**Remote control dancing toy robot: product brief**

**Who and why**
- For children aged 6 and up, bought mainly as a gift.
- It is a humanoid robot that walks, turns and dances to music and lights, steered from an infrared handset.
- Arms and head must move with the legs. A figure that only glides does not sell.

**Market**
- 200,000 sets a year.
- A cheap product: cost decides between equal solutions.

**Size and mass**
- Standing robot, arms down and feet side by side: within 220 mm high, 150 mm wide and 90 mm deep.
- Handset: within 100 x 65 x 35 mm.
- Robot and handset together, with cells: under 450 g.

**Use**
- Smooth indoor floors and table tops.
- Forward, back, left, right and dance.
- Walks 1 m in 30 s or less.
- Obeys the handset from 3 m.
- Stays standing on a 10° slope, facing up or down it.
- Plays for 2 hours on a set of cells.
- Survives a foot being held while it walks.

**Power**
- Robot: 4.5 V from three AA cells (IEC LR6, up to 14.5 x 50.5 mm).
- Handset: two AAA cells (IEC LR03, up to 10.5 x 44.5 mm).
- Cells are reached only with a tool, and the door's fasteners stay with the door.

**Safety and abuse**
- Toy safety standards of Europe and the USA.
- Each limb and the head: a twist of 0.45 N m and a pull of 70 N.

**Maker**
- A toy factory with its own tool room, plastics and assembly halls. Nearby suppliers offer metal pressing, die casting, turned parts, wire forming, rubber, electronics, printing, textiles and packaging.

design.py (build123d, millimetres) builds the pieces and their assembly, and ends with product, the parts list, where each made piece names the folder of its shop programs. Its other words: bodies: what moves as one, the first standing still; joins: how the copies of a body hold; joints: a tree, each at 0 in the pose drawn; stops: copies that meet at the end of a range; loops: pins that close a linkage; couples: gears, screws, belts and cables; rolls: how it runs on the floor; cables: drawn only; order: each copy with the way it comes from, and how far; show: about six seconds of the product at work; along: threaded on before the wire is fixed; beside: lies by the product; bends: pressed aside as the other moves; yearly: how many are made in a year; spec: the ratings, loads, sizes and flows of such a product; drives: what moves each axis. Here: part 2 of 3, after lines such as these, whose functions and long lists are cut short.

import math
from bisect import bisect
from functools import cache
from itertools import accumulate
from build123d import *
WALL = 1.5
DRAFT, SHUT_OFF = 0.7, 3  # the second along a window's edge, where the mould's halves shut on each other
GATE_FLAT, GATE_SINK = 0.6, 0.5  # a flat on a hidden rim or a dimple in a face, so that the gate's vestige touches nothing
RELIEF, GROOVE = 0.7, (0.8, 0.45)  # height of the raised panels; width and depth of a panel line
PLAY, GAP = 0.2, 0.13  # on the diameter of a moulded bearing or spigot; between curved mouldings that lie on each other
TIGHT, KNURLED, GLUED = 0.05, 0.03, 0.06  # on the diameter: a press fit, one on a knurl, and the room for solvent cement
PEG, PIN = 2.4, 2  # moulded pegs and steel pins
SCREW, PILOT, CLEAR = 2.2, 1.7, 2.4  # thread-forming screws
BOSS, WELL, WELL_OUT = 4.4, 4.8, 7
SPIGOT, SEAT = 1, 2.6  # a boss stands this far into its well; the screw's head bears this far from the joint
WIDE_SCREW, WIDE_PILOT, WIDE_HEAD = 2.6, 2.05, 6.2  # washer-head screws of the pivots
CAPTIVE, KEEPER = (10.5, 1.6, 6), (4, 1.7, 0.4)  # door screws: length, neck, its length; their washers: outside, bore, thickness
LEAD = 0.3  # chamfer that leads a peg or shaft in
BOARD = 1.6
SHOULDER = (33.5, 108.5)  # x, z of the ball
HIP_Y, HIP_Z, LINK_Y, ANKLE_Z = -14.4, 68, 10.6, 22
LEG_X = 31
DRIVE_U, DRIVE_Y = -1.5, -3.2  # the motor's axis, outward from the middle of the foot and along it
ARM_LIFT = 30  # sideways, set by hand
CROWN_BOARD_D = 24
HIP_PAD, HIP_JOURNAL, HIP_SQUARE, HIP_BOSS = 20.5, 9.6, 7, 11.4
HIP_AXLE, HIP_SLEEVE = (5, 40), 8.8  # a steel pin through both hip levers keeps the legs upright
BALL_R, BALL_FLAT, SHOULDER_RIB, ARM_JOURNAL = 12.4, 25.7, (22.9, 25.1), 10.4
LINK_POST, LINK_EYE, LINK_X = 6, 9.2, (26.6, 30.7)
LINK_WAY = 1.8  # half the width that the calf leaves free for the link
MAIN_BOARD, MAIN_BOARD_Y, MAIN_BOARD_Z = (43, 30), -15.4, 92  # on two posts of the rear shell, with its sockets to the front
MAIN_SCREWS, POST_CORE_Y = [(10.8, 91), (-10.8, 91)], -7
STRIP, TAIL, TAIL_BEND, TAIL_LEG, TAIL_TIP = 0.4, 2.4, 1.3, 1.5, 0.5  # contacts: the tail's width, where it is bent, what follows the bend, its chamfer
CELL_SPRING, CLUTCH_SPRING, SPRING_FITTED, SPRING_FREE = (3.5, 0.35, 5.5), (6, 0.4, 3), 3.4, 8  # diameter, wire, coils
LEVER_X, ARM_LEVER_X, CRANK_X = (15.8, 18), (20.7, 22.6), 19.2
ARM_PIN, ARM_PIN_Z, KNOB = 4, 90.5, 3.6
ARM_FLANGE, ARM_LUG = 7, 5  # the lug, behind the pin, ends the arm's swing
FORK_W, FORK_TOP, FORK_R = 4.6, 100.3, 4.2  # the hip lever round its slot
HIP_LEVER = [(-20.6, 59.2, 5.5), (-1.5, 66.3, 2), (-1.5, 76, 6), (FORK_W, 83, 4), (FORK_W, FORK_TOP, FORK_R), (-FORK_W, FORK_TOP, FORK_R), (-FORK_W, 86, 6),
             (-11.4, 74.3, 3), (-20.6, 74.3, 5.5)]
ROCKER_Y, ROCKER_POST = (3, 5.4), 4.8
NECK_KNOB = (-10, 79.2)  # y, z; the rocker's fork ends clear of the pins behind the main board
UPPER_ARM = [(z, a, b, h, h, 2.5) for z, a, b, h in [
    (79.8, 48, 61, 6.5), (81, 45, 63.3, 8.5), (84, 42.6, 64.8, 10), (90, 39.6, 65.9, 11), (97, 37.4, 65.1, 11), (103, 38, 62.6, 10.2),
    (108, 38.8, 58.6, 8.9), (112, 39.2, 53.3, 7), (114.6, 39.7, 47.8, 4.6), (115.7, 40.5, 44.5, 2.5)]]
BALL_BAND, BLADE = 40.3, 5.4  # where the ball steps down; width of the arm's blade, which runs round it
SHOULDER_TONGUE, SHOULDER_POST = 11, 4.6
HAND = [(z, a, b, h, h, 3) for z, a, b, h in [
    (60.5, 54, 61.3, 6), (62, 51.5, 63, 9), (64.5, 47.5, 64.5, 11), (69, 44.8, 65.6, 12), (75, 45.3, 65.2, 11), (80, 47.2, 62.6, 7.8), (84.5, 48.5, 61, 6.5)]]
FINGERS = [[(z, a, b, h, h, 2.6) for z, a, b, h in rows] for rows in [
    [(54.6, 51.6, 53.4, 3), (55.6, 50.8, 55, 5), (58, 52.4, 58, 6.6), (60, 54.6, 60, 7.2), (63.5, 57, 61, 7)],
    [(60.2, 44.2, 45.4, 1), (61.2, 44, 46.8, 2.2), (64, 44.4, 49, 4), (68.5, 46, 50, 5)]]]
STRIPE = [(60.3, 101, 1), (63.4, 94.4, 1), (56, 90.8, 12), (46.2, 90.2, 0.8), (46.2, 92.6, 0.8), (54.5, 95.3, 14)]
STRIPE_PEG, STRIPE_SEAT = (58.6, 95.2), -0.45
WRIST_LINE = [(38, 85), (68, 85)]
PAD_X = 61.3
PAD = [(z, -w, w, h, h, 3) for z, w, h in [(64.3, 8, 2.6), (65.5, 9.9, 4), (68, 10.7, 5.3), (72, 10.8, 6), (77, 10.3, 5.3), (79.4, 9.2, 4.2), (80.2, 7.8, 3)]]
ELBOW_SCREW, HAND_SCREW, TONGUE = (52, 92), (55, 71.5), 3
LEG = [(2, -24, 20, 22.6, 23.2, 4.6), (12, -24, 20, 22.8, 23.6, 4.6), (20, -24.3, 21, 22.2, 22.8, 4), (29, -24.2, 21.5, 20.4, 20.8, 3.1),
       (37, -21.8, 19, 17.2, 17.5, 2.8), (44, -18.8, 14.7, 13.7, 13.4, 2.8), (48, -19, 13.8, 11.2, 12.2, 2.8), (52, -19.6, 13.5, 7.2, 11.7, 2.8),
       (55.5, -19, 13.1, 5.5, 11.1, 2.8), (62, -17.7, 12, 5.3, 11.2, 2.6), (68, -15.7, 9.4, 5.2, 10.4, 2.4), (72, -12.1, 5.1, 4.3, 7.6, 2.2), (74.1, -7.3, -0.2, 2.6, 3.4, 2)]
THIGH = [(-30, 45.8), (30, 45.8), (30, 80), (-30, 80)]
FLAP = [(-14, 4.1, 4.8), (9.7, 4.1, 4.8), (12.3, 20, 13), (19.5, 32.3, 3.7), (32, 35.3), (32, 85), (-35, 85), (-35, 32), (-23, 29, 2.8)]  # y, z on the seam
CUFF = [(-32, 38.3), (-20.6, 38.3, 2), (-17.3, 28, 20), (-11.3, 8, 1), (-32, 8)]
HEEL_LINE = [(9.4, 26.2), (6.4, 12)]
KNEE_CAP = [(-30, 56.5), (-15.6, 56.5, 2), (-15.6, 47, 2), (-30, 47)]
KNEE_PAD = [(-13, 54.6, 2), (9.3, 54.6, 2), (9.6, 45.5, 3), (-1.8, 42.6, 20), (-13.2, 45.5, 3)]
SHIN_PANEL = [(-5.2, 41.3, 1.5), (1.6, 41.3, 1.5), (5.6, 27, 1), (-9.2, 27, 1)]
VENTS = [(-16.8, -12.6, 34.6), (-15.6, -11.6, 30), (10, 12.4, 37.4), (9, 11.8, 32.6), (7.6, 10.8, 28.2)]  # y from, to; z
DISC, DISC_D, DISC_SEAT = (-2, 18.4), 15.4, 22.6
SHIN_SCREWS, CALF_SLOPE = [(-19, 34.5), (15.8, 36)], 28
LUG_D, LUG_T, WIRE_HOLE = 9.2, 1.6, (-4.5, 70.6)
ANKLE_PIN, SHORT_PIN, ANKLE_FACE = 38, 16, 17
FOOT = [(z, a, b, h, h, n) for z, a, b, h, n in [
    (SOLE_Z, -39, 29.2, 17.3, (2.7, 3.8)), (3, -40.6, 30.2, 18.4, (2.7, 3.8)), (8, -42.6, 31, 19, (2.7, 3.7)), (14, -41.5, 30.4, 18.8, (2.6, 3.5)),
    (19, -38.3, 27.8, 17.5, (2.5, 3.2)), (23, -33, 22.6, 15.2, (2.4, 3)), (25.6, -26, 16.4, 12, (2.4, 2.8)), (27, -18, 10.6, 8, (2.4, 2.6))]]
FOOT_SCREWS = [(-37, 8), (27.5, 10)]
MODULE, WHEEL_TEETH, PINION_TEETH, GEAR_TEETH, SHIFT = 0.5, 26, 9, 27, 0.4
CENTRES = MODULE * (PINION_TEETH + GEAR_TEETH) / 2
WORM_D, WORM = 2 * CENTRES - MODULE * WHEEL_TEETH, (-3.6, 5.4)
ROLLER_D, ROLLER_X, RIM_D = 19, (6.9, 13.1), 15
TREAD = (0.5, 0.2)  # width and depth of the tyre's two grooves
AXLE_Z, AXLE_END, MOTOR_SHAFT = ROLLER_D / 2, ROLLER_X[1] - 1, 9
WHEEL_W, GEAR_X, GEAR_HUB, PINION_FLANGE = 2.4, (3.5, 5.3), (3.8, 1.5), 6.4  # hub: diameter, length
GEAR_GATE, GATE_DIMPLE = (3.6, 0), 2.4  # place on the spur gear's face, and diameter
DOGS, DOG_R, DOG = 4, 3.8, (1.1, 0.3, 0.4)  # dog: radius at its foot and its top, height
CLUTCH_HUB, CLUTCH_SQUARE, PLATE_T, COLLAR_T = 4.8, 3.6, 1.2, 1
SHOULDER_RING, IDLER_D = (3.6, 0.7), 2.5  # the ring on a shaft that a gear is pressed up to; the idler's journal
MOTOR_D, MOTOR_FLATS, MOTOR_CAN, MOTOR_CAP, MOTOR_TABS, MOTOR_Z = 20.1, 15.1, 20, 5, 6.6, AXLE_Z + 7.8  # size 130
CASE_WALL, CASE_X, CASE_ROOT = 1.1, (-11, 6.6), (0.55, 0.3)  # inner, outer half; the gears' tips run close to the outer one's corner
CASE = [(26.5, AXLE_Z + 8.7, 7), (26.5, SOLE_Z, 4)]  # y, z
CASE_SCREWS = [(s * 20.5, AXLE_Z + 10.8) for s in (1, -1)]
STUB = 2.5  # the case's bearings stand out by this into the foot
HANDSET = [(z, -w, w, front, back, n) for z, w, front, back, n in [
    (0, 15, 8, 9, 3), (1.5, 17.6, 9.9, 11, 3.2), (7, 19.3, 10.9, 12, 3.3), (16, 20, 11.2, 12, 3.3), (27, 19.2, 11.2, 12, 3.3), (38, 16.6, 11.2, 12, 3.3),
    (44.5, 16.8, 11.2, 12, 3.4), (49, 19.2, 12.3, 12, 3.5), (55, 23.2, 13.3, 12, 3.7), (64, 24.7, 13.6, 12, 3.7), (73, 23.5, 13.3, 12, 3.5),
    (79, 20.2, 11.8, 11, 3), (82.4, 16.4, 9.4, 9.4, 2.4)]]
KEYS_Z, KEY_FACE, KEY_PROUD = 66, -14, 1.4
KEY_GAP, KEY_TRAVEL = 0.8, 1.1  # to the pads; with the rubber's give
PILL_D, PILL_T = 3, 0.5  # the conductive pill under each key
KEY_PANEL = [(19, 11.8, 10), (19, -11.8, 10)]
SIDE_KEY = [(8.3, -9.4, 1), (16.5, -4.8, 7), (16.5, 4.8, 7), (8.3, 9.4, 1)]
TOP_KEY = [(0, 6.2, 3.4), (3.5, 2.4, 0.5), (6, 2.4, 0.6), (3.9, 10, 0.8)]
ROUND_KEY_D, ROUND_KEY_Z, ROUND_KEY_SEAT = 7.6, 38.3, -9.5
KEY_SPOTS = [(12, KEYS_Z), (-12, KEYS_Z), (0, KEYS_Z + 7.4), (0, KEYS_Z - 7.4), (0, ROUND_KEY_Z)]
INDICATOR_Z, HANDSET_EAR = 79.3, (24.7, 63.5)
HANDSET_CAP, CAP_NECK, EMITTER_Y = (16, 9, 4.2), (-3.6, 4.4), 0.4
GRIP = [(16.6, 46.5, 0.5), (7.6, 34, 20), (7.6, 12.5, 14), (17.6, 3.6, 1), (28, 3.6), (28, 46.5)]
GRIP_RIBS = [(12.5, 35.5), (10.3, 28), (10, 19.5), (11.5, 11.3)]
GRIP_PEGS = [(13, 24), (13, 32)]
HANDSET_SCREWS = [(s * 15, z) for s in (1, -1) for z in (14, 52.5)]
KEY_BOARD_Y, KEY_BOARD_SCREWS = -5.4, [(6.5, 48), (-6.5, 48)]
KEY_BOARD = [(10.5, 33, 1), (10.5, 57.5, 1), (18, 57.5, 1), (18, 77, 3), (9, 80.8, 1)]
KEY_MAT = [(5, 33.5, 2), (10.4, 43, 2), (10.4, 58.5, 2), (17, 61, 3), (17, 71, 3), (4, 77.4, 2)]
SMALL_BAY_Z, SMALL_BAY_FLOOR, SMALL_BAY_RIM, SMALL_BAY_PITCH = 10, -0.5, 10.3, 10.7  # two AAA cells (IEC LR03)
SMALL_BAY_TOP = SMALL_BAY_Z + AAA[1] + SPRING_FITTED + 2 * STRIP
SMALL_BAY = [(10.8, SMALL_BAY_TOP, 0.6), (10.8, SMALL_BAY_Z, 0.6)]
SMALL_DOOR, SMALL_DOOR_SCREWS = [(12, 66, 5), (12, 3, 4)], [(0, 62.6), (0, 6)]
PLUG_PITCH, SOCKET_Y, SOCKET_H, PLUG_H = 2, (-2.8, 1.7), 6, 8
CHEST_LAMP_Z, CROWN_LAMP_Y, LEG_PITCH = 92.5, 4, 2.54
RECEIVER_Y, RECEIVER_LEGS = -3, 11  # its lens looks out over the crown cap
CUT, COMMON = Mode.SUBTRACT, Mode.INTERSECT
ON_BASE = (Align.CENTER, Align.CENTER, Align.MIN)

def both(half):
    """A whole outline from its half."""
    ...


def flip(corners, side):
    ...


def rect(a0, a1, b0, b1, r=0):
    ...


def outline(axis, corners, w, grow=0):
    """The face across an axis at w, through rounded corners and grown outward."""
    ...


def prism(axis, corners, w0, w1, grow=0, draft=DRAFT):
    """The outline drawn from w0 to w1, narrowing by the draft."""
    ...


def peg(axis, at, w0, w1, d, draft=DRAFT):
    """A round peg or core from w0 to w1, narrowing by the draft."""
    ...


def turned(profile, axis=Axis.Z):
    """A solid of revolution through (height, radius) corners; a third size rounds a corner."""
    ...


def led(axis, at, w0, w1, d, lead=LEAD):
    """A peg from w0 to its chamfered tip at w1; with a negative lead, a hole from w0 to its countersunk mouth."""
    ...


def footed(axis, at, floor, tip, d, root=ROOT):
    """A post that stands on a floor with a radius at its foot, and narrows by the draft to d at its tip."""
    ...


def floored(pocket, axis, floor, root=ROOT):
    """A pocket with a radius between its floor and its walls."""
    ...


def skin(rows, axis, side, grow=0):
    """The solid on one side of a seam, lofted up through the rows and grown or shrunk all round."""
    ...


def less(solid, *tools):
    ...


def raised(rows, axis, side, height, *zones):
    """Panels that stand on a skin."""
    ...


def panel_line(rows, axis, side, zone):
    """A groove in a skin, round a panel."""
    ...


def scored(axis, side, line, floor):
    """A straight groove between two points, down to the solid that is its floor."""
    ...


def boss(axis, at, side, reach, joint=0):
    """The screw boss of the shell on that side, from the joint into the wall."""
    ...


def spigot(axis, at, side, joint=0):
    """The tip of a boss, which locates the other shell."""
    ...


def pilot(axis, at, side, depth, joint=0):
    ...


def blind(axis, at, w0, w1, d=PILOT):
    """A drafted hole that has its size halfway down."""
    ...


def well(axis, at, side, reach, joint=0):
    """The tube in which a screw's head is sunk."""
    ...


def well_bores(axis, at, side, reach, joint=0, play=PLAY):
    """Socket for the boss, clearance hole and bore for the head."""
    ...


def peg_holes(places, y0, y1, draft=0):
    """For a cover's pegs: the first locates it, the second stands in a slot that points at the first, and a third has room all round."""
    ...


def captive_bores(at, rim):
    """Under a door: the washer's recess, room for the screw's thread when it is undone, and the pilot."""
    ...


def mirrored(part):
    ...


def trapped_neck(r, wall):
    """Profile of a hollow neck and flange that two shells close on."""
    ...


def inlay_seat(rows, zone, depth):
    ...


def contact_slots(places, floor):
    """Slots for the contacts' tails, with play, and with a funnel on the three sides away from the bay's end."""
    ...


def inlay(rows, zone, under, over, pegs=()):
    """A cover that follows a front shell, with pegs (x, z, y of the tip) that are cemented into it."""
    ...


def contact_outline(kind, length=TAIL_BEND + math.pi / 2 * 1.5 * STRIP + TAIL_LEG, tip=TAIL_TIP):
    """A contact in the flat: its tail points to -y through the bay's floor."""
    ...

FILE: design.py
def contact(kind):
    """As fitted: the tail is bent over behind the floor, on a radius of one thickness."""
    with BuildPart() as plate:
        extrude(outline("z", contact_outline(kind, TAIL_BEND, 0), 0), STRIP, dir=(0, 0, 1))
        revolve(plate.faces().sort_by(Axis.Y)[0], Axis((0, -TAIL_BEND, 2 * STRIP), (-1, 0, 0)), 90)
        extrude(plate.faces().sort_by(Axis.Z)[-1], TAIL_LEG)
        chamfer(plate.faces().sort_by(Axis.Z)[-1].edges().filter_by(Axis.Y), TAIL_TIP)
    return plate.part


def make_end_contact():
    return contact("end")


def make_bridge_contact():
    return contact("bridge")


def make_handset_end_contact():
    return contact("handset end")


def make_handset_bridge_contact():
    return contact("handset bridge")


def coil(d, wire, _):
    """A wound spring at its fitted length, drawn as its envelope."""
    with BuildPart() as spring:
        Cylinder(d / 2, SPRING_FITTED, align=ON_BASE)
        Hole(d / 2 - wire)
    return spring.part


def make_cell_spring():
    return coil(*CELL_SPRING)


def main_board_outline():
    return rect(-MAIN_BOARD[0] / 2, MAIN_BOARD[0] / 2, -MAIN_BOARD[1] / 2, MAIN_BOARD[1] / 2, 3)


MAIN_BOARD_HOLES = [(x, z - MAIN_BOARD_Z) for x, z in MAIN_SCREWS]
KEY_BOARD_HOLES = [(x, z - KEYS_Z) for x, z in KEY_BOARD_SCREWS]


def key_board_outline():
    return [(x, z - KEYS_Z, r) for x, z, r in both(KEY_BOARD)]


def board(corners, holes):
    with BuildPart() as bare:
        extrude(outline("z", corners, 0), BOARD, dir=(0, 0, 1))
        with Locations(*holes):
            Hole(CLEAR / 2)
    return bare.part


def make_main_board():
    return board(main_board_outline(), MAIN_BOARD_HOLES)


def make_key_board():
    return board(key_board_outline(), KEY_BOARD_HOLES)


def make_crown_board():
    with BuildPart() as bare:
        Cylinder(CROWN_BOARD_D / 2, BOARD, align=ON_BASE)
    return bare.part


# ---- Linkage

HIP_END = LEG_X - WALL  # end of the square that drives the leg
LEG_FACE = 25


def hip_square(grow=0):
    half = HIP_SQUARE / 2 + grow
    return rect(HIP_Y - half, HIP_Y + half, HIP_Z - half, HIP_Z + half, 1.6 + grow)


@cache
def make_left_hip_lever():
    """Its journal turns in the torso and its sleeve on the axle; its square carries the leg, its slot swings the arm and its knob rides in the rocker."""
    hip, middle, knob_y = (HIP_Y, HIP_Z), sum(LEVER_X) / 2, sum(ROCKER_Y) / 2
    slot, floor = ARM_PIN + PLAY, HIP_AXLE[1] / 2 + 0.2
    with BuildPart() as lever:
        add(prism("x", HIP_LEVER, *LEVER_X, draft=0))
        add(prism("x", rect(-slot / 2, slot / 2, 85.2, FORK_TOP - 2.4, 1.7), *LEVER_X, draft=0), mode=CUT)
        add([peg("x", hip, LEVER_X[0], PLAY, HIP_SLEEVE), peg("x", hip, LEVER_X[1], HIP_PAD - 0.35, HIP_JOURNAL + 2.2, 0), peg("x", hip, HIP_PAD - 0.35, LEG_FACE, HIP_JOURNAL + 0.05)])
        add([prism("x", hip_square(), LEG_FACE, HIP_END - 0.5), prism("x", hip_square(-0.05), HIP_END - 0.5, HIP_END, draft=45)])
        add(prism("x", [(y, HIP_Z + z) for y, z in ((-7, -3), (2.4, -1.3), (knob_y, -1.3), (knob_y, 1.3), (2.4, 1.3), (-3, 3))], *LEVER_X, draft=0))
        with Locations((middle, knob_y, HIP_Z)):
            Sphere(KNOB / 2, rotation=(90, 30, 0))
        add([peg("x", hip, floor, PLAY, HIP_AXLE[0] + 0.04, -0.55), led("x", hip, 1, PLAY, HIP_AXLE[0], -0.6), led("x", hip, floor, HIP_END, WIDE_PILOT, -LEAD)], mode=CUT)
    return lever.part


def make_right_hip_lever():
    return mirrored(make_left_hip_lever())


def make_arm_lever():
    """About the shoulder's axis. Arm and ball slide on its tongue and are screwed to it; its pin runs in the hip lever's slot, and its lug between the shells' stops."""
    x, drop, head, half = SHOULDER[0], ARM_PIN_Z - SHOULDER[1], ARM_FLANGE, SHOULDER_TONGUE / 2
    plate = [(CRANK_X, drop - 4), (ARM_LEVER_X[1], drop - 4), (ARM_LEVER_X[1], head + 1), (ARM_LEVER_X[0], head + 1), (ARM_LEVER_X[0], 1), (CRANK_X, -2)]
    with BuildPart() as lever:
        for s in (1, -1):
            add(prism("y", plate, 0, s * (head + 1)))
        add(prism("x", both([(head, head, head - 0.3), (head, -3, 6), (2.8, drop - 3, 2.4)]), 15, 30, draft=0), mode=COMMON)
        add([peg("x", (0, 0), ARM_LEVER_X[0] + 0.5, BALL_FLAT - 0.1, ARM_JOURNAL, 0), led("x", (0, drop), CRANK_X + 0.5, LEVER_X[0] - 0.5, ARM_PIN, 0.5),
             peg("x", (0, drop), ARM_LEVER_X[0], SHOULDER_RIB[1], ARM_LUG, 0)])
        add(prism("y", [(BALL_FLAT - 0.2, -half), (x + half, -half, 3), (x + half, half, 3), (BALL_FLAT - 0.2, half)], -TONGUE / 2, TONGUE / 2, draft=0))
        chamfer(lever.faces().sort_by(Axis.X)[-1].edges().filter_by(Axis.Z), 0.4)
        add(peg("y", (x, 0), -2, 2, CLEAR, 0), mode=CUT)
        add([prism("y", rect(ARM_LEVER_X[1] + 0.3, BALL_FLAT - 1.2, -2.2, 2.2, 0.5), s * 1.7, s * ARM_JOURNAL, draft=0) for s in (1, -1)], mode=CUT)  # cored journal
    return lever.part


def rocker_fork():
    """The two blades between which the neck's knob rides; their tips lead it in."""
    gap, z, tip = (KNOB + PLAY) / 2, NECK_KNOB[1] - HIP_Z, NECK_KNOB[0] - 2.4
    mouth = prism("z", both([(gap - 0.1, tip + 1.4), (gap + 0.8, tip)]), z - 5, z + 5, draft=0)
    return [prism("y", flip(rect(gap + 0.02, gap + 1.5, z - 2, z + 2.4), s), tip, ROCKER_Y[0] + 0.2, draft=-DRAFT) - mouth for s in (1, -1)]


def make_rocker():
    """About its pivot: a seesaw that keeps the legs in opposite phase and turns the head."""
    gap, top, end = (KNOB + PLAY) / 2, NECK_KNOB[1] - HIP_Z + 3, 19.3
    with BuildPart() as rocker:
        add(prism("y", both([(4, top, 0.5), (4, 5, 3), (end, 5, 1), (end, -5, 1)]), *ROCKER_Y, draft=0))
        add(rocker_fork())
        add([prism("y", flip(rect(14.2, end + 2, -gap, gap, 1), s), *ROCKER_Y, draft=0) for s in (1, -1)], mode=CUT)
        add(peg("y", (0, 0), *ROCKER_Y, ROCKER_POST + PLAY, 0), mode=CUT)
    return rocker.part


def make_leg_link():
    """The second side of the leg's parallelogram, about y = 0."""
    length = HIP_Z - ANKLE_Z
    with BuildPart() as link:
        add(prism("x", both([(1.25, 0), (1.25, length - 16), (2, length - 9), (2, length)]), *LINK_X))
        add([peg("x", (0, 0), *LINK_X, 5.2), peg("x", (0, length), *LINK_X, LINK_EYE), peg("x", (0, length), LINK_X[0], LEG_FACE, LINK_EYE - 0.2, 0)])
        add([led("x", (0, 0), *LINK_X, PIN + PLAY, -LEAD), led("x", (0, length), LINK_X[1], LEG_FACE, LINK_POST + PLAY, -0.6)], mode=CUT)
    return link.part


# ---- Arms

def half_ball(side, r):
    """The shoulder's sphere on one side of the seam, about the ball's centre."""
    return Solid.make_sphere(r, Plane((0, 0, 0), x_dir=(0, 0, -side), z_dir=(1, 0, 0)), angle3=180)


BALL_BACK = BALL_FLAT - SHOULDER[0]  # the flat toward the torso


def ball_room(side, wall):
    return half_ball(side, BALL_R - 0.4 - wall) & prism("y", rect(BALL_BACK + wall, 20, -20, 20), 0, side * 15)


def ball_slots(side):
    """For the arm's blade and the lever's tongue. The two halves stay apart, so that the screw squeezes the blade."""
    return [prism("y", rect(BALL_BACK + WALL, 20, -20, 20), 0, side * (BLADE / 2 + 0.2), draft=0), prism("y", rect(-20, 0, -20, 20), 0, side * 0.15, draft=0),
            prism("y", rect(-20, 0, -SHOULDER_TONGUE / 2 - 0.05, SHOULDER_TONGUE / 2 + 0.05), 0, side * (TONGUE / 2 + 0.1), draft=0)]


def ball_shell(side):
    with BuildPart() as shell:
        add(half_ball(side, BALL_R - 0.4))
        add(half_ball(side, BALL_R) & prism("y", rect(-20, BALL_BAND - SHOULDER[0], -20, 20), 0, side * 15))
        add([prism("y", rect(-20, BALL_BACK, -20, 20), 0, side * 15, draft=-DRAFT), ball_room(side, WALL), *ball_slots(side)], mode=CUT)
        add(well("y", (0, 0), side, BALL_R - 1.2, side * BLADE / 2))
        add(peg("y", (0, 0), side * BLADE / 2, side * (TONGUE / 2 + 0.15), SHOULDER_POST, 0))  # the arm turns on it
    return shell.part


def make_shoulder_front():
    with BuildPart() as shell:
        add(ball_shell(-1))
        add(blind("y", (0, 0), -TONGUE / 2, -BALL_R + 2.2), mode=CUT)
    return shell.part


SHOULDER_SEAT = BLADE / 2 + SEAT - SPIGOT


def make_shoulder_rear():
    with BuildPart() as shell:
        add(ball_shell(1))
        add([peg("y", (0, 0), 0, SHOULDER_SEAT, CLEAR, 0), peg("y", (0, 0), SHOULDER_SEAT, 15, WELL, -DRAFT)], mode=CUT)
    return shell.part


def arm_body(side, grow=0):
    """Upper arm and hand, hollowed round the ball."""
    with BuildPart() as arm:
        add(skin(UPPER_ARM, "y", side, grow))
        if not grow:
            add(scored("y", side, WRIST_LINE, skin(UPPER_ARM, "y", side, -GROOVE[1])), mode=CUT)
        add(peg("y", SHOULDER, 0, side * 15, 2 * (BALL_R - 0.1 - grow), -DRAFT), mode=CUT)
        add(skin(HAND, "y", side, grow))
    return arm.part


def blade_room(side):
    return peg("y", SHOULDER, 0, side * TONGUE / 2, 2 * (BALL_R - 1), 0)


def blade(side):
    """The arm's disc in the ball. Its two flats meet the ball's back wall at the ends of the lift."""
    x, z = SHOULDER
    back = prism("y", rect(10, BALL_FLAT + WALL, 90, 130), -5, 5, draft=0)
    with BuildPart() as disc:
        add(peg("y", SHOULDER, 0, side * BLADE / 2, 2 * BALL_R + 0.5, 2))
        add([back, back.rotate(Axis((x, 0, z), (0, 1, 0)), ARM_LIFT), blade_room(side), peg("y", SHOULDER, -5, 5, SHOULDER_POST + PLAY, 0)], mode=CUT)
    return disc.part


def pad_seat(side, grow=0, draft=DRAFT):
    return prism("y", rect(PAD_X, 75, PAD[0][0] - 0.15, PAD[-1][0] + 0.15), 0, side * 15, grow, -draft)


ARM_SCREWS = [(ELBOW_SCREW, 0), (HAND_SCREW, TONGUE / 2)]  # place, joint


@cache
def make_left_arm_front():
    inside = [boss("y", ELBOW_SCREW, -1, 15), well("y", HAND_SCREW, -1, 15, -TONGUE / 2)]
    with BuildPart() as shell:
        add(arm_body(-1))
        add([blade(-1), *(skin(finger, "y", -1) for finger in FINGERS)])
        add(less(arm_body(-1, -WALL), *inside), mode=CUT)
        add([peg("y", at, -joint, joint + SPIGOT, BOSS, DRAFT * bool(joint)) for at, joint in ARM_SCREWS])
        add([pad_seat(-1), inlay_seat(UPPER_ARM, STRIPE, STRIPE_SEAT)], mode=CUT)
        add([peg("y", STRIPE_PEG, -3, -15, PEG, 0), *(pilot("y", at, -1, 8.5 + joint, joint) for at, joint in ARM_SCREWS)], mode=CUT)
    return shell.part


@cache
def make_left_arm_rear():
    with BuildPart() as shell:
        add(arm_body(1))
        add([blade(1), *(skin(finger, "y", 1) for finger in FINGERS)])
        add(less(arm_body(1, -WALL), *(well("y", at, 1, 15, joint) for at, joint in ARM_SCREWS)), mode=CUT)
        add([pad_seat(1), *(bore for at, joint in ARM_SCREWS for bore in well_bores("y", at, 1, 15, joint))], mode=CUT)
    return shell.part


@cache
def make_left_arm_stripe():
    return inlay(UPPER_ARM, prism("y", STRIPE, -1, -15, draft=0), STRIPE_SEAT + GAP, 0.8, [(*STRIPE_PEG, -6)])


def make_right_arm_stripe():
    return mirrored(make_left_arm_stripe())


def make_right_arm_front():
    return mirrored(make_left_arm_front())


def make_right_arm_rear():
    return mirrored(make_left_arm_rear())


def make_hand_pad():
    """Built on x = 0, its seat. The hand's screw boss passes through its tongue."""
    x, z = HAND_SCREW[0] - PAD_X, HAND_SCREW[1]
    tongue = rect(-TONGUE / 2, TONGUE / 2, z - 4, z + 4)
    with BuildPart() as pad:
        add(skin(PAD, "x", 1))
        add(less(skin(PAD, "x", 1, -1.3), prism("x", tongue, 0, 8, draft=-DRAFT)), mode=CUT)
        add(prism("x", tongue, 0, x - 3.8))
        add(peg("y", (x, z), -2, 2, BOSS + 0.1, 0), mode=CUT)
    return pad.part


# ---- Legs

HIP, ANKLE, LINK_FOOT = (HIP_Y, HIP_Z), (HIP_Y, ANKLE_Z), (LINK_Y, ANKLE_Z)


def leg_keep(side):
    """The leg's side view: what lies outside it is cut away over the foot."""
    return prism("x", FLAP, 0, side * 30, draft=SHUT_OFF)


def leg_shell(side, panels, inside):
    with BuildPart() as shell:
        add(skin(LEG, "x", side))
        add([panel_line(LEG, "x", side, CUFF), scored("x", side, HEEL_LINE, skin(LEG, "x", side, -GROOVE[1]))], mode=CUT)
        add(raised(LEG, "x", side, RELIEF, THIGH) + raised(LEG, "x", side, RELIEF / 3, CUFF))
        add(raised(LEG, "x", side, 2 * RELIEF, KNEE_CAP))
        for panel in panels:
            add(panel)
        add(peg("x", DISC, side * DISC_SEAT, side * 15, DISC_D - 0.6, -2))
        add(less(skin(LEG, "x", side, -WALL), peg("x", ANKLE, side * (ANKLE_FACE + 0.2), side * 30, 4.6, -DRAFT),
                 peg("x", DISC, side * 20.6, side * 30, DISC_D + 2, -DRAFT), *inside), mode=CUT)
        add(leg_keep(side), mode=COMMON)
        add([peg("x", DISC, side * DISC_SEAT, side * 30, DISC_D + 0.2, 0), peg("x", DISC, side * 19, side * 24, PEG + 1, 0),
             peg("x", ANKLE, side * 15, side * (ANKLE_PIN / 2 + 0.15), PIN + PLAY, 0)], mode=CUT)
    return shell.part


def hip_scoop(grow=0):
    return peg("x", HIP, LUG_T - grow, 20, LUG_D - 1.2 + 2 * grow, -2)


def link_notch():
    return prism("x", rect(4.7, 25, 47.1, 85, 2), 0, -20, draft=-SHUT_OFF)


def link_way():
    """A relief inside the calf, under the notch, where the link passes the wall."""
    return prism("x", rect(LINK_Y - LINK_WAY, LINK_Y + LINK_WAY, 42, 48), 0, LINK_X[0] - LEG_X - 0.6)


def leg_vents():
    return [prism("x", rect(y0, y1, z - 0.55, z + 0.55, 0.4), 8, 26, draft=-DRAFT) for y0, y1, z in VENTS]


@cache
def make_left_leg_outer():
    with BuildPart() as shell:
        add(leg_shell(1, [*raised(LEG, "x", 1, 2 * RELIEF, KNEE_PAD), *raised(LEG, "x", 1, RELIEF, SHIN_PANEL)], [peg("x", HIP, 0, 20, LUG_D + 1.2, -2), *(boss("x", at, 1, 25) for at in SHIN_SCREWS)]))
        add([peg("x", HIP, 0, LUG_T, LUG_D, 0), *(spigot("x", at, 1) for at in SHIN_SCREWS)])
        add([hip_scoop(), peg("x", HIP, 0, LUG_T, WIDE_SCREW + 0.2, 0), *leg_vents(), *(pilot("x", at, 1, 6.2) for at in SHIN_SCREWS)], mode=CUT)
    return shell.part


def hip_socket():
    face = LEG_FACE - LEG_X
    return [prism("x", hip_square(0.05), face, HIP_END - LEG_X), prism("x", hip_square(0.4), face, face + 0.45, draft=45)]


def wire_notch():
    """Open to the seam, so that the motor's lead is laid in with its plug on."""
    y, z = WIRE_HOLE
    return prism("x", rect(y - 1.8, y + 1.8, z - 1.8, z + 10, 1.5), 0, -10, draft=-SHUT_OFF)


def calf_scoop():
    """Opens the rear screw's well where it runs out through the calf."""
    corners = [Vector(SHIN_SCREWS[1]) + Vector(out, across).rotate(Axis.Z, CALF_SLOPE) for out, across, _ in rect(0, 6, -BOSS / 2, BOSS / 2)]
    return prism("x", [(p.X, p.Y) for p in corners], -SEAT, -25, draft=-DRAFT)

@cache
def make_left_leg_inner():
    with BuildPart() as shell:
        add(leg_shell(-1, [], [well("x", at, -1, 25) for at in SHIN_SCREWS]))
        add(peg("x", HIP, 0, LEG_FACE - LEG_X, HIP_BOSS))
        add([*hip_socket(), peg("x", HIP, 0, -2, WIDE_SCREW + 0.2, 0), link_notch(), wire_notch(), calf_scoop()], mode=CUT)
        add(link_way(), mode=CUT)
        add([bore for at in SHIN_SCREWS for bore in well_bores("x", at, -1, 25)], mode=CUT)
    return shell.part


def make_right_leg_outer():
    return mirrored(make_left_leg_outer())


def make_right_leg_inner():
    return mirrored(make_left_leg_inner())


def make_ankle_disc():
    r, stem = DISC_D / 2, (PEG + 1 - GLUED) / 2
    with BuildPart() as disc:
        add(turned([(-2, 0), (-2, stem - 0.3), (-1.7, stem), (0, stem), (0, r), (1.3, r), (1.9, r - 0.7), (2.2, 4), (2.3, 0)]))
        add(prism("z", [(-6.3, -3.3), (-0.6, 1), (1.6, -0.3), (0.8, -7), (-0.1, -7), (0.6, -0.8), (-0.5, -0.1), (-5.8, -4.1)], 1.7, 3, draft=0), mode=CUT)
        with Locations((-3.8, 1, 2.5), (1.8, 2.8, 2.5), (3.8, -2, 2.5)):
            Sphere(0.7, mode=CUT)
    return disc.part


# ---- Feet

def foot_openings():
    """For the gear case's floor and tower, the rollers and the second link; all open to the seam, and widen toward it."""
    inner, outer = (DRIVE_U + x for x in CASE_X)
    sole, tower = ((inner - 0.2, 1), (outer + 0.2, 0)), ((DRIVE_U - 11.7, 4), (DRIVE_U + 11.7, 4))  # both ends, with their corners' radii
    holes, narrow = [], MOTOR_FLATS / 2 + CASE_WALL + 0.25
    for ends, half, lean, z0, z1 in ((sole, CASE[0][0], SHUT_OFF, 0, 5), (tower, narrow, DRAFT, 16, 30), (tower, narrow, SHUT_OFF, ANKLE_Z + 2.5, 32)):
        edge = [(u, half + (-ends[0][0] - abs(u)) * math.tan(math.radians(lean)), r) for u, r in (ends[0], (0, 0), ends[1])]
        holes.append(prism("z", [(u, DRIVE_Y + s * y, r) for s in (1, -1) for u, y, r in edge[::s]], z0, z1, draft=0))
    holes += [prism("x", rect(y - 8.55, y + 8.55, -1, 5.3), outer - 1, DRIVE_U + ROLLER_X[1] + 0.6, draft=SHUT_OFF) for y in (DRIVE_Y - 2 * CENTRES, DRIVE_Y + 2 * CENTRES)]
    return [*holes, prism("x", rect(3, LINK_Y + 3.8, 18, 32), 0, LINK_X[0] - LEG_X - 0.3, draft=SHUT_OFF)]


def foot_shell(side, inside):
    with BuildPart() as shell:
        add(skin(FOOT, "x", side))
        add(peg("x", ANKLE, side * ANKLE_FACE, side * 10, 4.4, -DRAFT))
        add(less(skin(FOOT, "x", side, -WALL), *(peg("x", at, 0, side * 25, 4.5, -DRAFT) for at in (ANKLE, LINK_FOOT)), *inside), mode=CUT)
        add(foot_openings(), mode=CUT)
        add([peg("x", at, end, 0, PIN + 0.08, -DRAFT) for at, end in ((ANKLE, side * ANKLE_FACE), (LINK_FOOT, side * (SHORT_PIN / 2 + 0.1) - 2))], mode=CUT)
    return shell.part


AXLES = [(DRIVE_Y + s * 2 * CENTRES, AXLE_Z) for s in (1, -1)]
IDLER_END = 13  # outer end of the idler's bearing


@cache
def make_left_foot_outer():
    socket, start = (DRIVE_Y, AXLE_Z), DRIVE_U + IDLER_END - STUB
    with BuildPart() as shell:
        add(foot_shell(1, [peg("x", socket, start, 25, 7.8, -DRAFT), *(boss("x", at, 1, 25) for at in FOOT_SCREWS)]))
        add([spigot("x", at, 1) for at in FOOT_SCREWS])
        add([peg("x", socket, start, 17.3, 5.32), *(pilot("x", at, 1, 6.5) for at in FOOT_SCREWS)], mode=CUT)
    return shell.part


@cache
def make_left_foot_inner():
    start = DRIVE_U + CASE_X[0] - 0.05
    with BuildPart() as shell:
        add(foot_shell(-1, [*(peg("x", at, start, -25, 7.2, -DRAFT) for at in AXLES), *(well("x", at, -1, 25) for at in FOOT_SCREWS)]))
        add([led("x", at, start - STUB - 0.3, start, 4.72, -LEAD) for at in AXLES], mode=CUT)
        add([bore for at in FOOT_SCREWS for bore in well_bores("x", at, -1, 25)], mode=CUT)
    return shell.part


def make_right_foot_outer():
    return mirrored(make_left_foot_outer())


def make_right_foot_inner():
    return mirrored(make_left_foot_inner())


# ---- Foot drive, the same in both feet

def motor_nest(side, z0, z1, grow, draft=DRAFT):
    """Half of the can's section from z0 to z1, grown outward, with draft along x; more draft opens it toward the seam."""
    half = MOTOR_FLATS / 2 + grow + math.sqrt(MOTOR_D ** 2 - MOTOR_FLATS ** 2) / 2 * math.tan(math.radians(draft - DRAFT))
    with BuildPart() as nest:
        add(prism("x", rect(-half, half, z0, z1), 0, side * 14, draft=draft))
        add(peg("z", (0, 0), 0, 50, MOTOR_D + 2 * grow, 0), mode=COMMON)
    return nest.part


def case_room(side):
    gears, top, floor = -CASE_WALL, MOTOR_Z + MOTOR_CAN, CASE_X[side > 0] - side * CASE_WALL
    with BuildPart() as room:
        add(floored(prism("x", both(CASE), 0, floor, gears), "x", floor, CASE_ROOT[side > 0]))
        add(motor_nest(side, MOTOR_Z - 0.05, top + 0.25, 0.2))
        add(motor_nest(side, MOTOR_Z - 2, MOTOR_Z + 1, 0.2) & prism("x", rect(-20, 20, 0, 30), 0, floor))
        add(motor_nest(side, top - 1, top + 3, -0.3, SHUT_OFF))
    return room.part


def case_ears(depth):
    return [prism("x", rect(y - 2.3, y + 2.3, z - 5, z + 2.3, 2.1), 0, depth) for y, z in CASE_SCREWS]


HUB_END = GEAR_X[1] + GEAR_HUB[1]  # of the middle gear, which is turned round to clear the worm


def case_bores():
    wall, middle = CASE_X[1] - CASE_WALL, (0, AXLE_Z)
    return [*(led("x", (k * CENTRES, AXLE_Z), CASE_X[1], wall, PIN + 0.12, -LEAD) for k in (-2, -1, 1, 2)),
            peg("x", middle, wall, HUB_END + 0.2, GEAR_HUB[0] + 0.5, 0) + peg("x", middle, wall, IDLER_END, IDLER_D + 0.12, 0)]


def make_gear_case_outer():
    with BuildPart() as case:
        add(prism("x", both(CASE), 0, CASE_X[1]))
        add([motor_nest(1, MOTOR_Z - 1.3, MOTOR_Z + MOTOR_CAN + 1.4, 0.2 + CASE_WALL), *case_ears(CASE_X[1] - 0.1)])
        add([peg("x", (0, AXLE_Z), IDLER_END, 6, 5, -DRAFT), peg("x", (0, AXLE_Z), 6, HUB_END + 0.2 + CASE_WALL, GEAR_HUB[0] + 0.5 + 2 * CASE_WALL)])
        add(case_room(1), mode=CUT)
        add(case_bores(), mode=CUT)
        add([blind("x", at, 0, CASE_X[1]) for at in CASE_SCREWS], mode=CUT)
    return case.part


PLATE_X = -WHEEL_W / 2 - PLATE_T  # back of the clutch plate
COLLAR_X = PLATE_X - SPRING_FITTED - COLLAR_T  # back of the clutch collar
GEAR_SEAT, PINION_SEAT = GEAR_X[0] - GEAR_HUB[1], GEAR_X[0] - 0.5 - COLLAR_T


def make_gear_case_inner():
    ring = SHOULDER_RING[1] + 0.2
    bearings = {-2: GEAR_SEAT - ring, -1: PINION_SEAT - ring, 1: COLLAR_X - ring, 2: -WHEEL_W / 2 - 0.5}  # place in the row: end of the boss
    with BuildPart() as case:
        add(prism("x", both(CASE), 0, CASE_X[0]))
        add([motor_nest(-1, MOTOR_Z - 1.3, MOTOR_Z + MOTOR_CAN + 1.4, 0.2 + CASE_WALL), *case_ears(-1.6)])
        add(case_room(-1), mode=CUT)
        add([footed("x", (k * CENTRES, AXLE_Z), CASE_X[0] + CASE_WALL, end, 4.4, CASE_ROOT[0]) for k, end in bearings.items()])
        add([led("x", (k * CENTRES, AXLE_Z), CASE_X[0] + 0.5, CASE_X[0] - STUB, 4.6) for k in (-2, 2)])
        add(prism("x", rect(-3, 3, MOTOR_Z - 1.3, MOTOR_Z - 0.05), -4, CASE_X[0] + 0.5, draft=-DRAFT))  # ledge under the motor
        add([peg("x", (k * CENTRES, AXLE_Z), CASE_X[0] + (0.8 if abs(k) == 1 else -0.1), 4, PIN + 0.12, -DRAFT) for k in bearings], mode=CUT)
        add([led("x", (k * CENTRES, AXLE_Z), end - 1, end, PIN, -0.45) for k, end in bearings.items()], mode=CUT)
        add([peg("x", at, 0, -2, CLEAR, 0) for at in CASE_SCREWS], mode=CUT)
    return case.part


def teeth(count, shift=0, addendum=1, backlash=0.06):
    """Involute teeth of 20 degrees, the first on +x."""
    pressure, pitch = math.radians(20), MODULE * count / 2
    base, tip, root = pitch * math.cos(pressure), pitch + MODULE * (addendum + shift), pitch - MODULE * (1.25 - shift)
    involute = lambda r: math.tan(a := math.acos(min(base / r, 1))) - a
    half = lambda r: (MODULE * (math.pi / 2 + 2 * shift * math.tan(pressure)) - backlash) / (2 * pitch) + involute(pitch) - involute(r)
    radii, edges = [max(base, root), (max(base, root) + tip) / 2, tip], []
    for k in range(count):
        at = lambda r, s, k=k: Vector(r, 0).rotate(Axis.Z, 360 * k / count + s * math.degrees(half(r)))
        edges += [Edge.make_three_point_arc(*(at(r, s) for r in radii)) for s in (1, -1)]
        edges += [Edge.make_line(at(tip, -1), at(tip, 1)), Edge.make_line(at(root, 1), at(root, -1, k + 1))]
        edges += [Edge.make_line(at(root, s), at(base, s)) for s in (1, -1) if base > root]
    return Face(Wire(edges))


def worm_bore():
    return led("z", (0, 0), MOTOR_Z - MOTOR_SHAFT - AXLE_Z, WORM[1], PIN - TIGHT, -LEAD)


def make_worm():
    """Right-handed, one start; pressed on the knurl of the motor's shaft, down to its bore's floor."""
    lead, r, flank = math.pi * MODULE, WORM_D / 2, math.tan(math.radians(20))
    width = lambda radius: lead / 4 + (radius - r) * flank
    with BuildPart() as worm:
        add(peg("z", (0, 0), *WORM, WORM_D + 2 * MODULE, 0))
        groove = Face(Wire.make_polygon([(radius, 0, s * width(radius)) for radius, s in ((r - 1.25 * MODULE, -1), (r + 0.7, -1), (r + 0.7, 1), (r - 1.25 * MODULE, 1))]))
        turn = Solid.sweep(groove, Edge.make_helix(lead, lead, r), is_frenet=True)
        for k in range(-3, 4):
            add(turn.moved(Location((0, 0, k * lead))), mode=CUT)
        add(worm_bore(), mode=CUT)
    return worm.part


def make_clutch_spring():
    return coil(*CLUTCH_SPRING)


def dogs(grow=0):
    """The clutch's face teeth, standing on its plate."""
    return [Solid.make_cone(*(size + grow for size in DOG), Plane((DOG_R, 0, -WHEEL_W / 2))).rotate(Axis.Z, 360 * k / DOGS) for k in range(DOGS)]


def clutch_square(grow=0):
    half = CLUTCH_SQUARE / 2 + grow
    return rect(-half, half, -half, half, 0.5)


def press_bore(floor, mouth):
    return led("z", (0, 0), floor, mouth, PIN - KNURLED, -LEAD)


def make_worm_wheel():
    """It turns on the pinion's hub. The spring keeps it on the flange against the worm's thrust, so the clutch slips alike both ways."""
    with BuildPart() as wheel:
        extrude(teeth(WHEEL_TEETH, backlash=0.1).moved(Location((0, 0, -WHEEL_W / 2))), WHEEL_W, dir=(0, 0, 1))
        add([*dogs(0.03), led("z", (0, 0), -WHEEL_W / 2, WHEEL_W / 2, CLUTCH_HUB + 0.1, -LEAD)], mode=CUT)
    return wheel.part


def make_clutch_plate():
    """It slides on the pinion's square, and backs off against the spring when its dogs ride out of the wheel."""
    with BuildPart() as plate:
        add([peg("z", (0, 0), PLATE_X, -WHEEL_W / 2, 2 * (DOG_R + DOG[0]) + 0.8, 0), *dogs()])
        add(prism("z", clutch_square(0.08), PLATE_X, 0, draft=0), mode=CUT)
    return plate.part


def pinion(start):
    with BuildPart() as part:
        extrude(teeth(PINION_TEETH, SHIFT, 0.8).moved(Location((0, 0, start))), GEAR_X[1] + 0.1 - start, dir=(0, 0, 1))
    return part.part


def make_clutch_pinion():
    """Pressed on until its square meets the collar, which sets the spring's length."""
    end, step = COLLAR_X + COLLAR_T, 0.1 - WHEEL_W / 2
    with BuildPart() as part:
        add(pinion(WHEEL_W / 2 + 1.3))
        add([peg("z", (0, 0), WHEEL_W / 2, WHEEL_W / 2 + 1.3, CLUTCH_HUB + 3.2, 0), peg("z", (0, 0), WHEEL_W / 2, step, CLUTCH_HUB, 0), prism("z", clutch_square(), step, end)])
        chamfer(part.faces().sort_by(Axis.Z)[0].edges(), 0.2)
        add(press_bore(GEAR_X[1] + 0.1, end), mode=CUT)
    return part.part


def make_clutch_collar():
    """The spring's seat, between the shaft's ring and the pinion."""
    with BuildPart() as collar:
        add(peg("z", (0, 0), COLLAR_X, COLLAR_X + COLLAR_T, CLUTCH_SPRING[0] + 0.8, 0))
        add(press_bore(COLLAR_X + COLLAR_T, COLLAR_X), mode=CUT)
    return collar.part


def make_idler_pinion():
    """Its flange takes the gate, clear of the teeth and the case."""
    with BuildPart() as part:
        add([pinion(PINION_SEAT + COLLAR_T), peg("z", (0, 0), PINION_SEAT, PINION_SEAT + COLLAR_T, PINION_FLANGE, 0)])
        add(press_bore(GEAR_X[1] + 0.1, PINION_SEAT), mode=CUT)
    return part.part


def make_spur_gear():
    with BuildPart() as gear:
        extrude(teeth(GEAR_TEETH, -SHIFT).moved(Location((0, 0, GEAR_X[0]))), GEAR_X[1] - GEAR_X[0], dir=(0, 0, 1))
        add(peg("z", (0, 0), GEAR_X[0], GEAR_SEAT, GEAR_HUB[0], 0))
        add([press_bore(GEAR_X[1], GEAR_SEAT), peg("z", GEAR_GATE, GEAR_X[1], GEAR_X[1] - GATE_SINK, GATE_DIMPLE, 20)], mode=CUT)
    return gear.part


IDLER_SHAFT = [(GEAR_X[0], 0), (GEAR_X[0], PIN / 2 - LEAD), (GEAR_X[0] + LEAD, PIN / 2), (HUB_END, PIN / 2), (HUB_END, IDLER_D / 2), (IDLER_END + 0.1, IDLER_D / 2),
               (IDLER_END + 0.1, 1.9), (IDLER_END + 0.7, 1.9), (IDLER_END + 0.9, 1.7), (IDLER_END + 0.9, 0)]


def make_idler_shaft():
    """Its gear is pressed up to the step."""
    with BuildPart() as shaft:
        add(turned(IDLER_SHAFT))
    return shaft.part


def shaft_profile(start, seat, end):
    """A shaft with an upset ring, whose outer face is the seat."""
    r, (ring, width) = PIN / 2, SHOULDER_RING
    return [(start, 0), (start, r - LEAD), (start + LEAD, r), (seat - width, r), (seat - width, ring / 2), (seat, ring / 2), (seat, r), (end - LEAD, r), (end, r - LEAD), (end, 0)]


GEAR_SHAFT, CLUTCH_SHAFT = (shaft_profile(CASE_X[0] + 1, seat, CASE_X[1]) for seat in (PINION_SEAT, COLLAR_X))
AXLE_SHAFT = shaft_profile(CASE_X[0] + 0.1, GEAR_SEAT, AXLE_END)


def make_gear_shaft():
    """Knurled under the idler pinion."""
    with BuildPart() as shaft:
        add(turned(GEAR_SHAFT))
    return shaft.part


def make_clutch_shaft():
    """Knurled under the collar and the pinion's square."""
    with BuildPart() as shaft:
        add(turned(CLUTCH_SHAFT))
    return shaft.part


def make_axle():
    """Knurled under the gear and the roller."""
    with BuildPart() as shaft:
        add(turned(AXLE_SHAFT))
    return shaft.part


def make_roller():
    """Pressed on until the axle meets its bore's floor."""
    a, b = ROLLER_X
    rim, middle = RIM_D / 2, (a + b) / 2
    with BuildPart() as roller:
        add(turned([(a, 0), (a, 2.4), (middle - 0.8, 2.5), (middle - 0.8, rim - 1.4), (a, rim - 1.3), (a, rim + 0.6), (a + 0.8, rim + 0.6), (a + 0.8, rim), (b - LEAD, rim - 0.06),
                    (b, rim - 0.06 - LEAD), (b, rim - 1.3), (middle + 0.8, rim - 1.4), (middle + 0.8, 2.5), (b, 2.4), (b, 0)]))
        add(press_bore(AXLE_END, a), mode=CUT)
    return roller.part


def make_tyre():
    a, b = ROLLER_X[0] + 0.8, ROLLER_X[1]
    rim, r = RIM_D / 2 - 0.2, ROLLER_D / 2  # it is stretched on
    with BuildPart() as tyre:
        add(turned([(a, rim), (a, r - 0.5), (a + 0.5, r), (b - 0.5, r), (b, r - 0.5), (b, rim)]))
        add([turned([(x - TREAD[0] / 2, r), (x, r - TREAD[1]), (x + TREAD[0] / 2, r)]) for x in (a + (b - a) * k / 3 for k in (1, 2))], mode=CUT)
    return tyre.part


# ---- Handset

def raised_z(corners, z):
    return [(a, b + z, *r) for a, b, *r in corners]


def key_outlines():
    top = both(TOP_KEY)
    return [raised_z(c, KEYS_Z) for c in (SIDE_KEY, flip(SIDE_KEY, -1), top, [(a, -b, r) for a, b, r in top])]


def handset_openings():
    """Seats of the ears and the cap, half in each shell."""
    x, z = HANDSET_EAR
    rooms = [peg("x", (0, z), -30, 30, 14.2, 0) & prism("y", rect(1.5 - x, x - 1.5, z - 9, z + 9), 0, s * 9) for s in (1, -1)]
    ears = [peg("x", (0, z), s * 19, s * 30, 10 + PLAY, 0) + [room & peg("x", (0, z), s * 19, s * 30, 20, 0) for room in rooms] for s in (1, -1)]
    return [*ears, prism("z", rect(-9, 9, *CAP_NECK, 3), HANDSET[-1][0] - 2, 90, 0.1, 0)]


def handset_shell(side, outside, inside):
    x, z = HANDSET_EAR
    with BuildPart() as shell:
        add(skin(HANDSET, "y", side))
        for s in (1, -1):
            seat = Face(Wire.make_polygon([(s * a, 0, z + r) for a, r in ((19, 4), (19, 9.3), (x - 0.3, 8.8), (x + 0.1, 4))]))
            add(Solid.revolve(seat, -180 * side, Axis((0, 0, z), (1, 0, 0))))
        add(outside)
        add(less(skin(HANDSET, "y", side, -WALL), *inside), mode=CUT)
        add(handset_openings(), mode=CUT)
    return shell.part


def key_seats():
    return [prism("y", raised_z(both(KEY_PANEL), KEYS_Z), KEY_FACE + WALL, -6, -1.2, -DRAFT), peg("y", (0, ROUND_KEY_Z), ROUND_KEY_SEAT, -6, ROUND_KEY_D + 2.4, 0)]


def make_handset_front():
    inside = [*(boss("y", at, -1, 16) for at in HANDSET_SCREWS), *(peg("y", at, KEY_BOARD_Y, -16, 4.8, -DRAFT) for at in KEY_BOARD_SCREWS),
              peg("y", (0, ROUND_KEY_Z), ROUND_KEY_SEAT + 0.5, -16, ROUND_KEY_D + 4.4, 0)]
    with BuildPart() as shell:
        add(handset_shell(-1, [prism("y", raised_z(both(KEY_PANEL), KEYS_Z), KEY_FACE, -9, draft=-22)], inside))
        add([spigot("y", at, -1) for at in HANDSET_SCREWS])
        add(key_seats(), mode=CUT)
        add([prism("y", key, -11, -16, 0.2, 0) for key in key_outlines()], mode=CUT)
        add([peg("y", (0, ROUND_KEY_Z), -8, -16, ROUND_KEY_D + 0.4, 0), peg("y", (0, INDICATOR_Z), -6, -16, 3.2, 0) + peg("y", (0, INDICATOR_Z), 0, -8.6, 4.15)], mode=CUT)
        add([hole for s in (1, -1) for hole in peg_holes(flip(GRIP_PEGS, s), -2, -16)], mode=CUT)
        add([pilot("y", at, -1, 6.5) for at in HANDSET_SCREWS] + [blind("y", at, KEY_BOARD_Y, KEY_BOARD_Y - 5.4) for at in KEY_BOARD_SCREWS], mode=CUT)
    return shell.part


SMALL_CONTACTS = [(-SMALL_BAY_PITCH / 2, SMALL_BAY_TOP - STRIP), (SMALL_BAY_PITCH / 2, SMALL_BAY_TOP - STRIP), (0, SMALL_BAY_Z)]


def small_bay(grow=0):
    return prism("y", both(SMALL_BAY), SMALL_BAY_FLOOR - grow, 20, grow, -DRAFT) + prism("y", both(SMALL_DOOR), SMALL_BAY_RIM - grow, 20, 0.15 + grow, 0)


def make_handset_rear():
    floor = SMALL_BAY_FLOOR - 1.2
    inside = [prism("y", both(SMALL_BAY), 0, 20, 1.2, -DRAFT), prism("y", both(SMALL_DOOR), SMALL_BAY_RIM - 1.3, 20, 1.2, -DRAFT),
              *(well("y", at, 1, 16) for at in HANDSET_SCREWS), *(peg("y", at, 0, 16, 6, -DRAFT) for at in SMALL_DOOR_SCREWS),
              prism("y", rect(-5, 5, 71, 72.3), 0, 16, draft=-DRAFT)]
    with BuildPart() as shell:
        add(handset_shell(1, [], inside))
        add([prism("y", both(SMALL_BAY), 0, floor, 1.2), prism("y", rect(-5, 5, 71, 72.3), 0, KEY_BOARD_Y + BOARD + 0.05)])  # the rib backs the keys
        add([peg("y", at, 0, -0.5, 6, 0) for at in SMALL_DOOR_SCREWS])
        add([small_bay(), *(bore for at in HANDSET_SCREWS for bore in well_bores("y", at, 1, 16))], mode=CUT)
        add([*contact_slots(SMALL_CONTACTS, SMALL_BAY_FLOOR), *(bore for at in SMALL_DOOR_SCREWS for bore in captive_bores(at, SMALL_BAY_RIM))], mode=CUT)
    return shell.part


def make_handset_door():
    with BuildPart() as door:
        add(prism("y", both(SMALL_DOOR), 0, WALL, draft=0))
        chamfer(door.faces().sort_by(Axis.Y)[-1].edges(), 0.5)
        add([peg("y", at, 0, WALL, CLEAR, 0) for at in SMALL_DOOR_SCREWS], mode=CUT)
    return door.part


def cap_pocket():
    return prism("z", rect(-7.8, 7.8, EMITTER_Y - 3, EMITTER_Y + 3, 2), -3, 1.2)


def make_handset_cap():
    """Built on the handset's top; the emitter looks out through it."""
    a, b, high = HANDSET_CAP
    neck = rect(-9, 9, *CAP_NECK, 3)
    with BuildPart() as cap:
        for share, z in ((1, 0), (0.93, 0.27), (0.75, 0.6), (0.5, 0.85), (0.24, 1)):
            with BuildSketch(Plane.XY.offset(z * high)):
                Ellipse(a * share, b * (0.25 + 0.75 * share))
        loft()
        add([prism("z", neck, 0, -WALL - 0.15, draft=0), prism("z", rect(-11, 11, *CAP_NECK, 3), -WALL - 0.15, -WALL - 1.25, draft=0)])
        add([cap_pocket(), peg("z", (0, EMITTER_Y), 0, 6, 5.15, 0)], mode=CUT)
    return cap.part


def make_handset_ear():
    with BuildPart() as ear:
        add(turned([*trapped_neck(5, 1.7), (0, 8.8), (0.9, 8.6), (1.7, 5), (2.8, 4.7), (3.2, 3.6), (3.3, 0), (1.6, 0), (1.2, 3.6)]))
    return ear.part


@cache
def make_right_grip():
    with BuildPart() as ribs:
        add([prism("y", rect(x, 28, z - 1.4, z + 1.4, 1.1), 0, -16) for x, z in GRIP_RIBS])
        add(skin(HANDSET, "y", -1, 1.7), mode=COMMON)
        add(skin(HANDSET, "y", -1, 0.6), mode=CUT)
    with BuildPart() as grip:
        add(inlay(HANDSET, prism("y", GRIP, 0, -16), GAP, 1.1, [(x, z, -7) for x, z in GRIP_PEGS]))
        add(ribs.part)
    return grip.part


def make_left_grip():
    return mirrored(make_right_grip())


def arrow_key(corners, flange, arrow):
    """Built on the inner face of the key panel, +z outward."""
    with BuildPart() as key:
        add(prism("z", corners, 0, WALL + KEY_PROUD, draft=0))
        chamfer(key.faces().sort_by(Axis.Z)[-1].edges(), 0.3)
        add([prism("z", flange, -1, 0, draft=0), prism("z", arrow, WALL + KEY_PROUD, WALL + KEY_PROUD + 0.3, draft=0)])
    return key.part


def make_side_key():
    arrow = [(9.8, -1), (12.4, -1), (12.4, -2.3), (15, 0), (12.4, 2.3), (12.4, 1), (9.8, 1)]
    return arrow_key(SIDE_KEY, [(7.3, -10.2, 1), (17.3, -5, 7), (17.3, 5, 7), (7.3, 10.2, 1)], arrow)


def make_top_key():
    return arrow_key(both(TOP_KEY), both([(6.9, 1.4, 0.8), (4.9, 10.4, 0.8)]), both([(0, 9.4), (1.9, 7.6), (0.8, 7.6), (0.8, 5.8)]))


def make_round_key():
    r = ROUND_KEY_D / 2
    with BuildPart() as key:
        add(turned([(-0.9, 0), (-0.9, r + 0.9), (0, r + 0.9), (0, r), (2.4, r), (2.8, r - 0.5), (3, 0)]))
        add(prism("z", rect(r + 0.9 - GATE_FLAT, 2 * r, -r, r), -1, 0, draft=0), mode=CUT)  # flat for the gate
    return key.part


def make_key_mat():
    """Built on the key board: five domes that spring back, each moulded on to a conductive pill."""
    with BuildPart() as mat:
        add(prism("z", raised_z(both(KEY_MAT), -KEYS_Z), 0, 0.8, draft=0))
        for x, z in KEY_SPOTS:
            top = KEY_BOARD_Y - (ROUND_KEY_SEAT + 0.9 if z == ROUND_KEY_Z else KEY_FACE + WALL + 1)
            with Locations((x, z - KEYS_Z)):
                add(turned([(0, 0), (0, 3.5), (0.9, 3.5), (2.7, 1.8), (top, 1.7), (top, 0)]))
                add(turned([(0, 0), (0, 2.8), (0.8, 2.8), (2, 1.6), (KEY_GAP + PILL_T, PILL_D / 2), (KEY_GAP + PILL_T, 0)]), mode=CUT)
        with Locations(*KEY_BOARD_HOLES):
            Hole(2.5)  # round the board's bosses
    return mat.part


# ---- Bought parts

def make_screw(length, d=SCREW, head=4.2):
    """Pan head with a cross recess; a wide head has a washer rim."""
    with BuildPart() as screw:
        rim = [(0, head / 2), (0.6, head / 2), (0.6, 2.3)] if head > 5 else [(0, head / 2)]
        add(turned([(-length, 0), (-length, 0.2), (-length + 0.8 * d, d / 2), (0, d / 2), *rim, (1.06, rim[-1][1]), (1.83, 1.4), (1.83, 0)]))
        with Locations((0, 0, 1.83)), PolarLocations(0, 2, angular_range=180):
            Box(2.3, 0.55, 2.2, mode=CUT)
    return screw.part


def make_captive_screw():
    """Its thread is driven through the washer once; from then on the washer stays on its neck."""
    length, neck, free = CAPTIVE
    with BuildPart() as screw:
        add(make_screw(length))
        add(turned([(0, neck / 2), (0, SCREW), (-free, SCREW), (-free, neck / 2)]), mode=CUT)
    return screw.part


def make_keeper():
    outside, bore, thick = KEEPER
    with BuildPart() as washer:
        Cylinder(outside / 2, thick, align=ON_BASE)
        Hole(bore / 2)
    return washer.part


def make_pill():
    with BuildPart() as pill:
        Cylinder(PILL_D / 2, PILL_T, align=ON_BASE)
    return pill.part


def plug_outline(ways, grow=0):
    half = (ways - 1) * PLUG_PITCH / 2 + 1.95 + grow
    return rect(-half, half, SOCKET_Y[0] - grow, SOCKET_Y[1] + grow)


def plug_nose(ways, grip=0):
    """What enters the socket, with the rib that keys it."""
    return [prism("z", corners, 1.2, SOCKET_H, draft=0) for corners in (plug_outline(ways, grip - 0.5), rect(-0.5, 0.5, 0, SOCKET_Y[1]))]


def make_socket(ways):
    """About the middle of its row of pins, which are left out."""
    with BuildPart() as socket:
        add(prism("z", plug_outline(ways), 0, SOCKET_H, draft=0))
        add(plug_nose(ways), mode=CUT)
    return socket.part


def make_plug(ways):
    with BuildPart() as plug:
        add([*plug_nose(ways, TIGHT / 4), prism("z", plug_outline(ways, -0.05), SOCKET_H, PLUG_H, draft=0)])
        chamfer(plug.faces().sort_by(Axis.Z)[0].edges(), LEAD)
    return plug.part


def make_pin(length, d=PIN):
    with BuildPart() as pin:
        Cylinder(d / 2, length, align=ON_BASE)
        chamfer(pin.edges().filter_by(GeomType.CIRCLE), d / 10)
    return pin.part


def make_cell(d, length):
    with BuildPart() as cell:
        add(turned([(0, 0), (0, d / 2 - 0.4), (0.5, d / 2), (length - 1.7, d / 2), (length - 1.2, d / 2 - 0.4), (length - 1.2, d * 0.18), (length, d * 0.18), (length, 0)]))
    return cell.part


def make_lamp(d, legs=4):
    """Its legs go on through the board's plated holes; they are drawn as far as its face."""
    high = {3: 5.2, 5: 8.6}[d]
    with BuildPart() as lamp:
        Cylinder(d / 2, high, align=ON_BASE)
        fillet(lamp.edges().sort_by(Axis.Z)[-1], d / 2 - 0.1)
        Cylinder(d / 2 + 0.4, 1, align=ON_BASE)
        with Locations((LEG_PITCH / 2, 0, -legs), (-LEG_PITCH / 2, 0, -legs)):
            Box(0.5, 0.5, legs, align=ON_BASE)
    return lamp.part


def make_receiver():
    with BuildPart() as receiver:
        with Locations((0, 0, RECEIVER_LEGS)):
            Box(5, 3, 7, align=ON_BASE)
        with Locations((0, -1.5, RECEIVER_LEGS + 4.4)):
            Sphere(2, rotation=(90, 0, 0))
        with GridLocations(LEG_PITCH, 0, 3, 1):
            Box(0.5, 0.4, RECEIVER_LEGS + 1, align=ON_BASE)
    return receiver.part
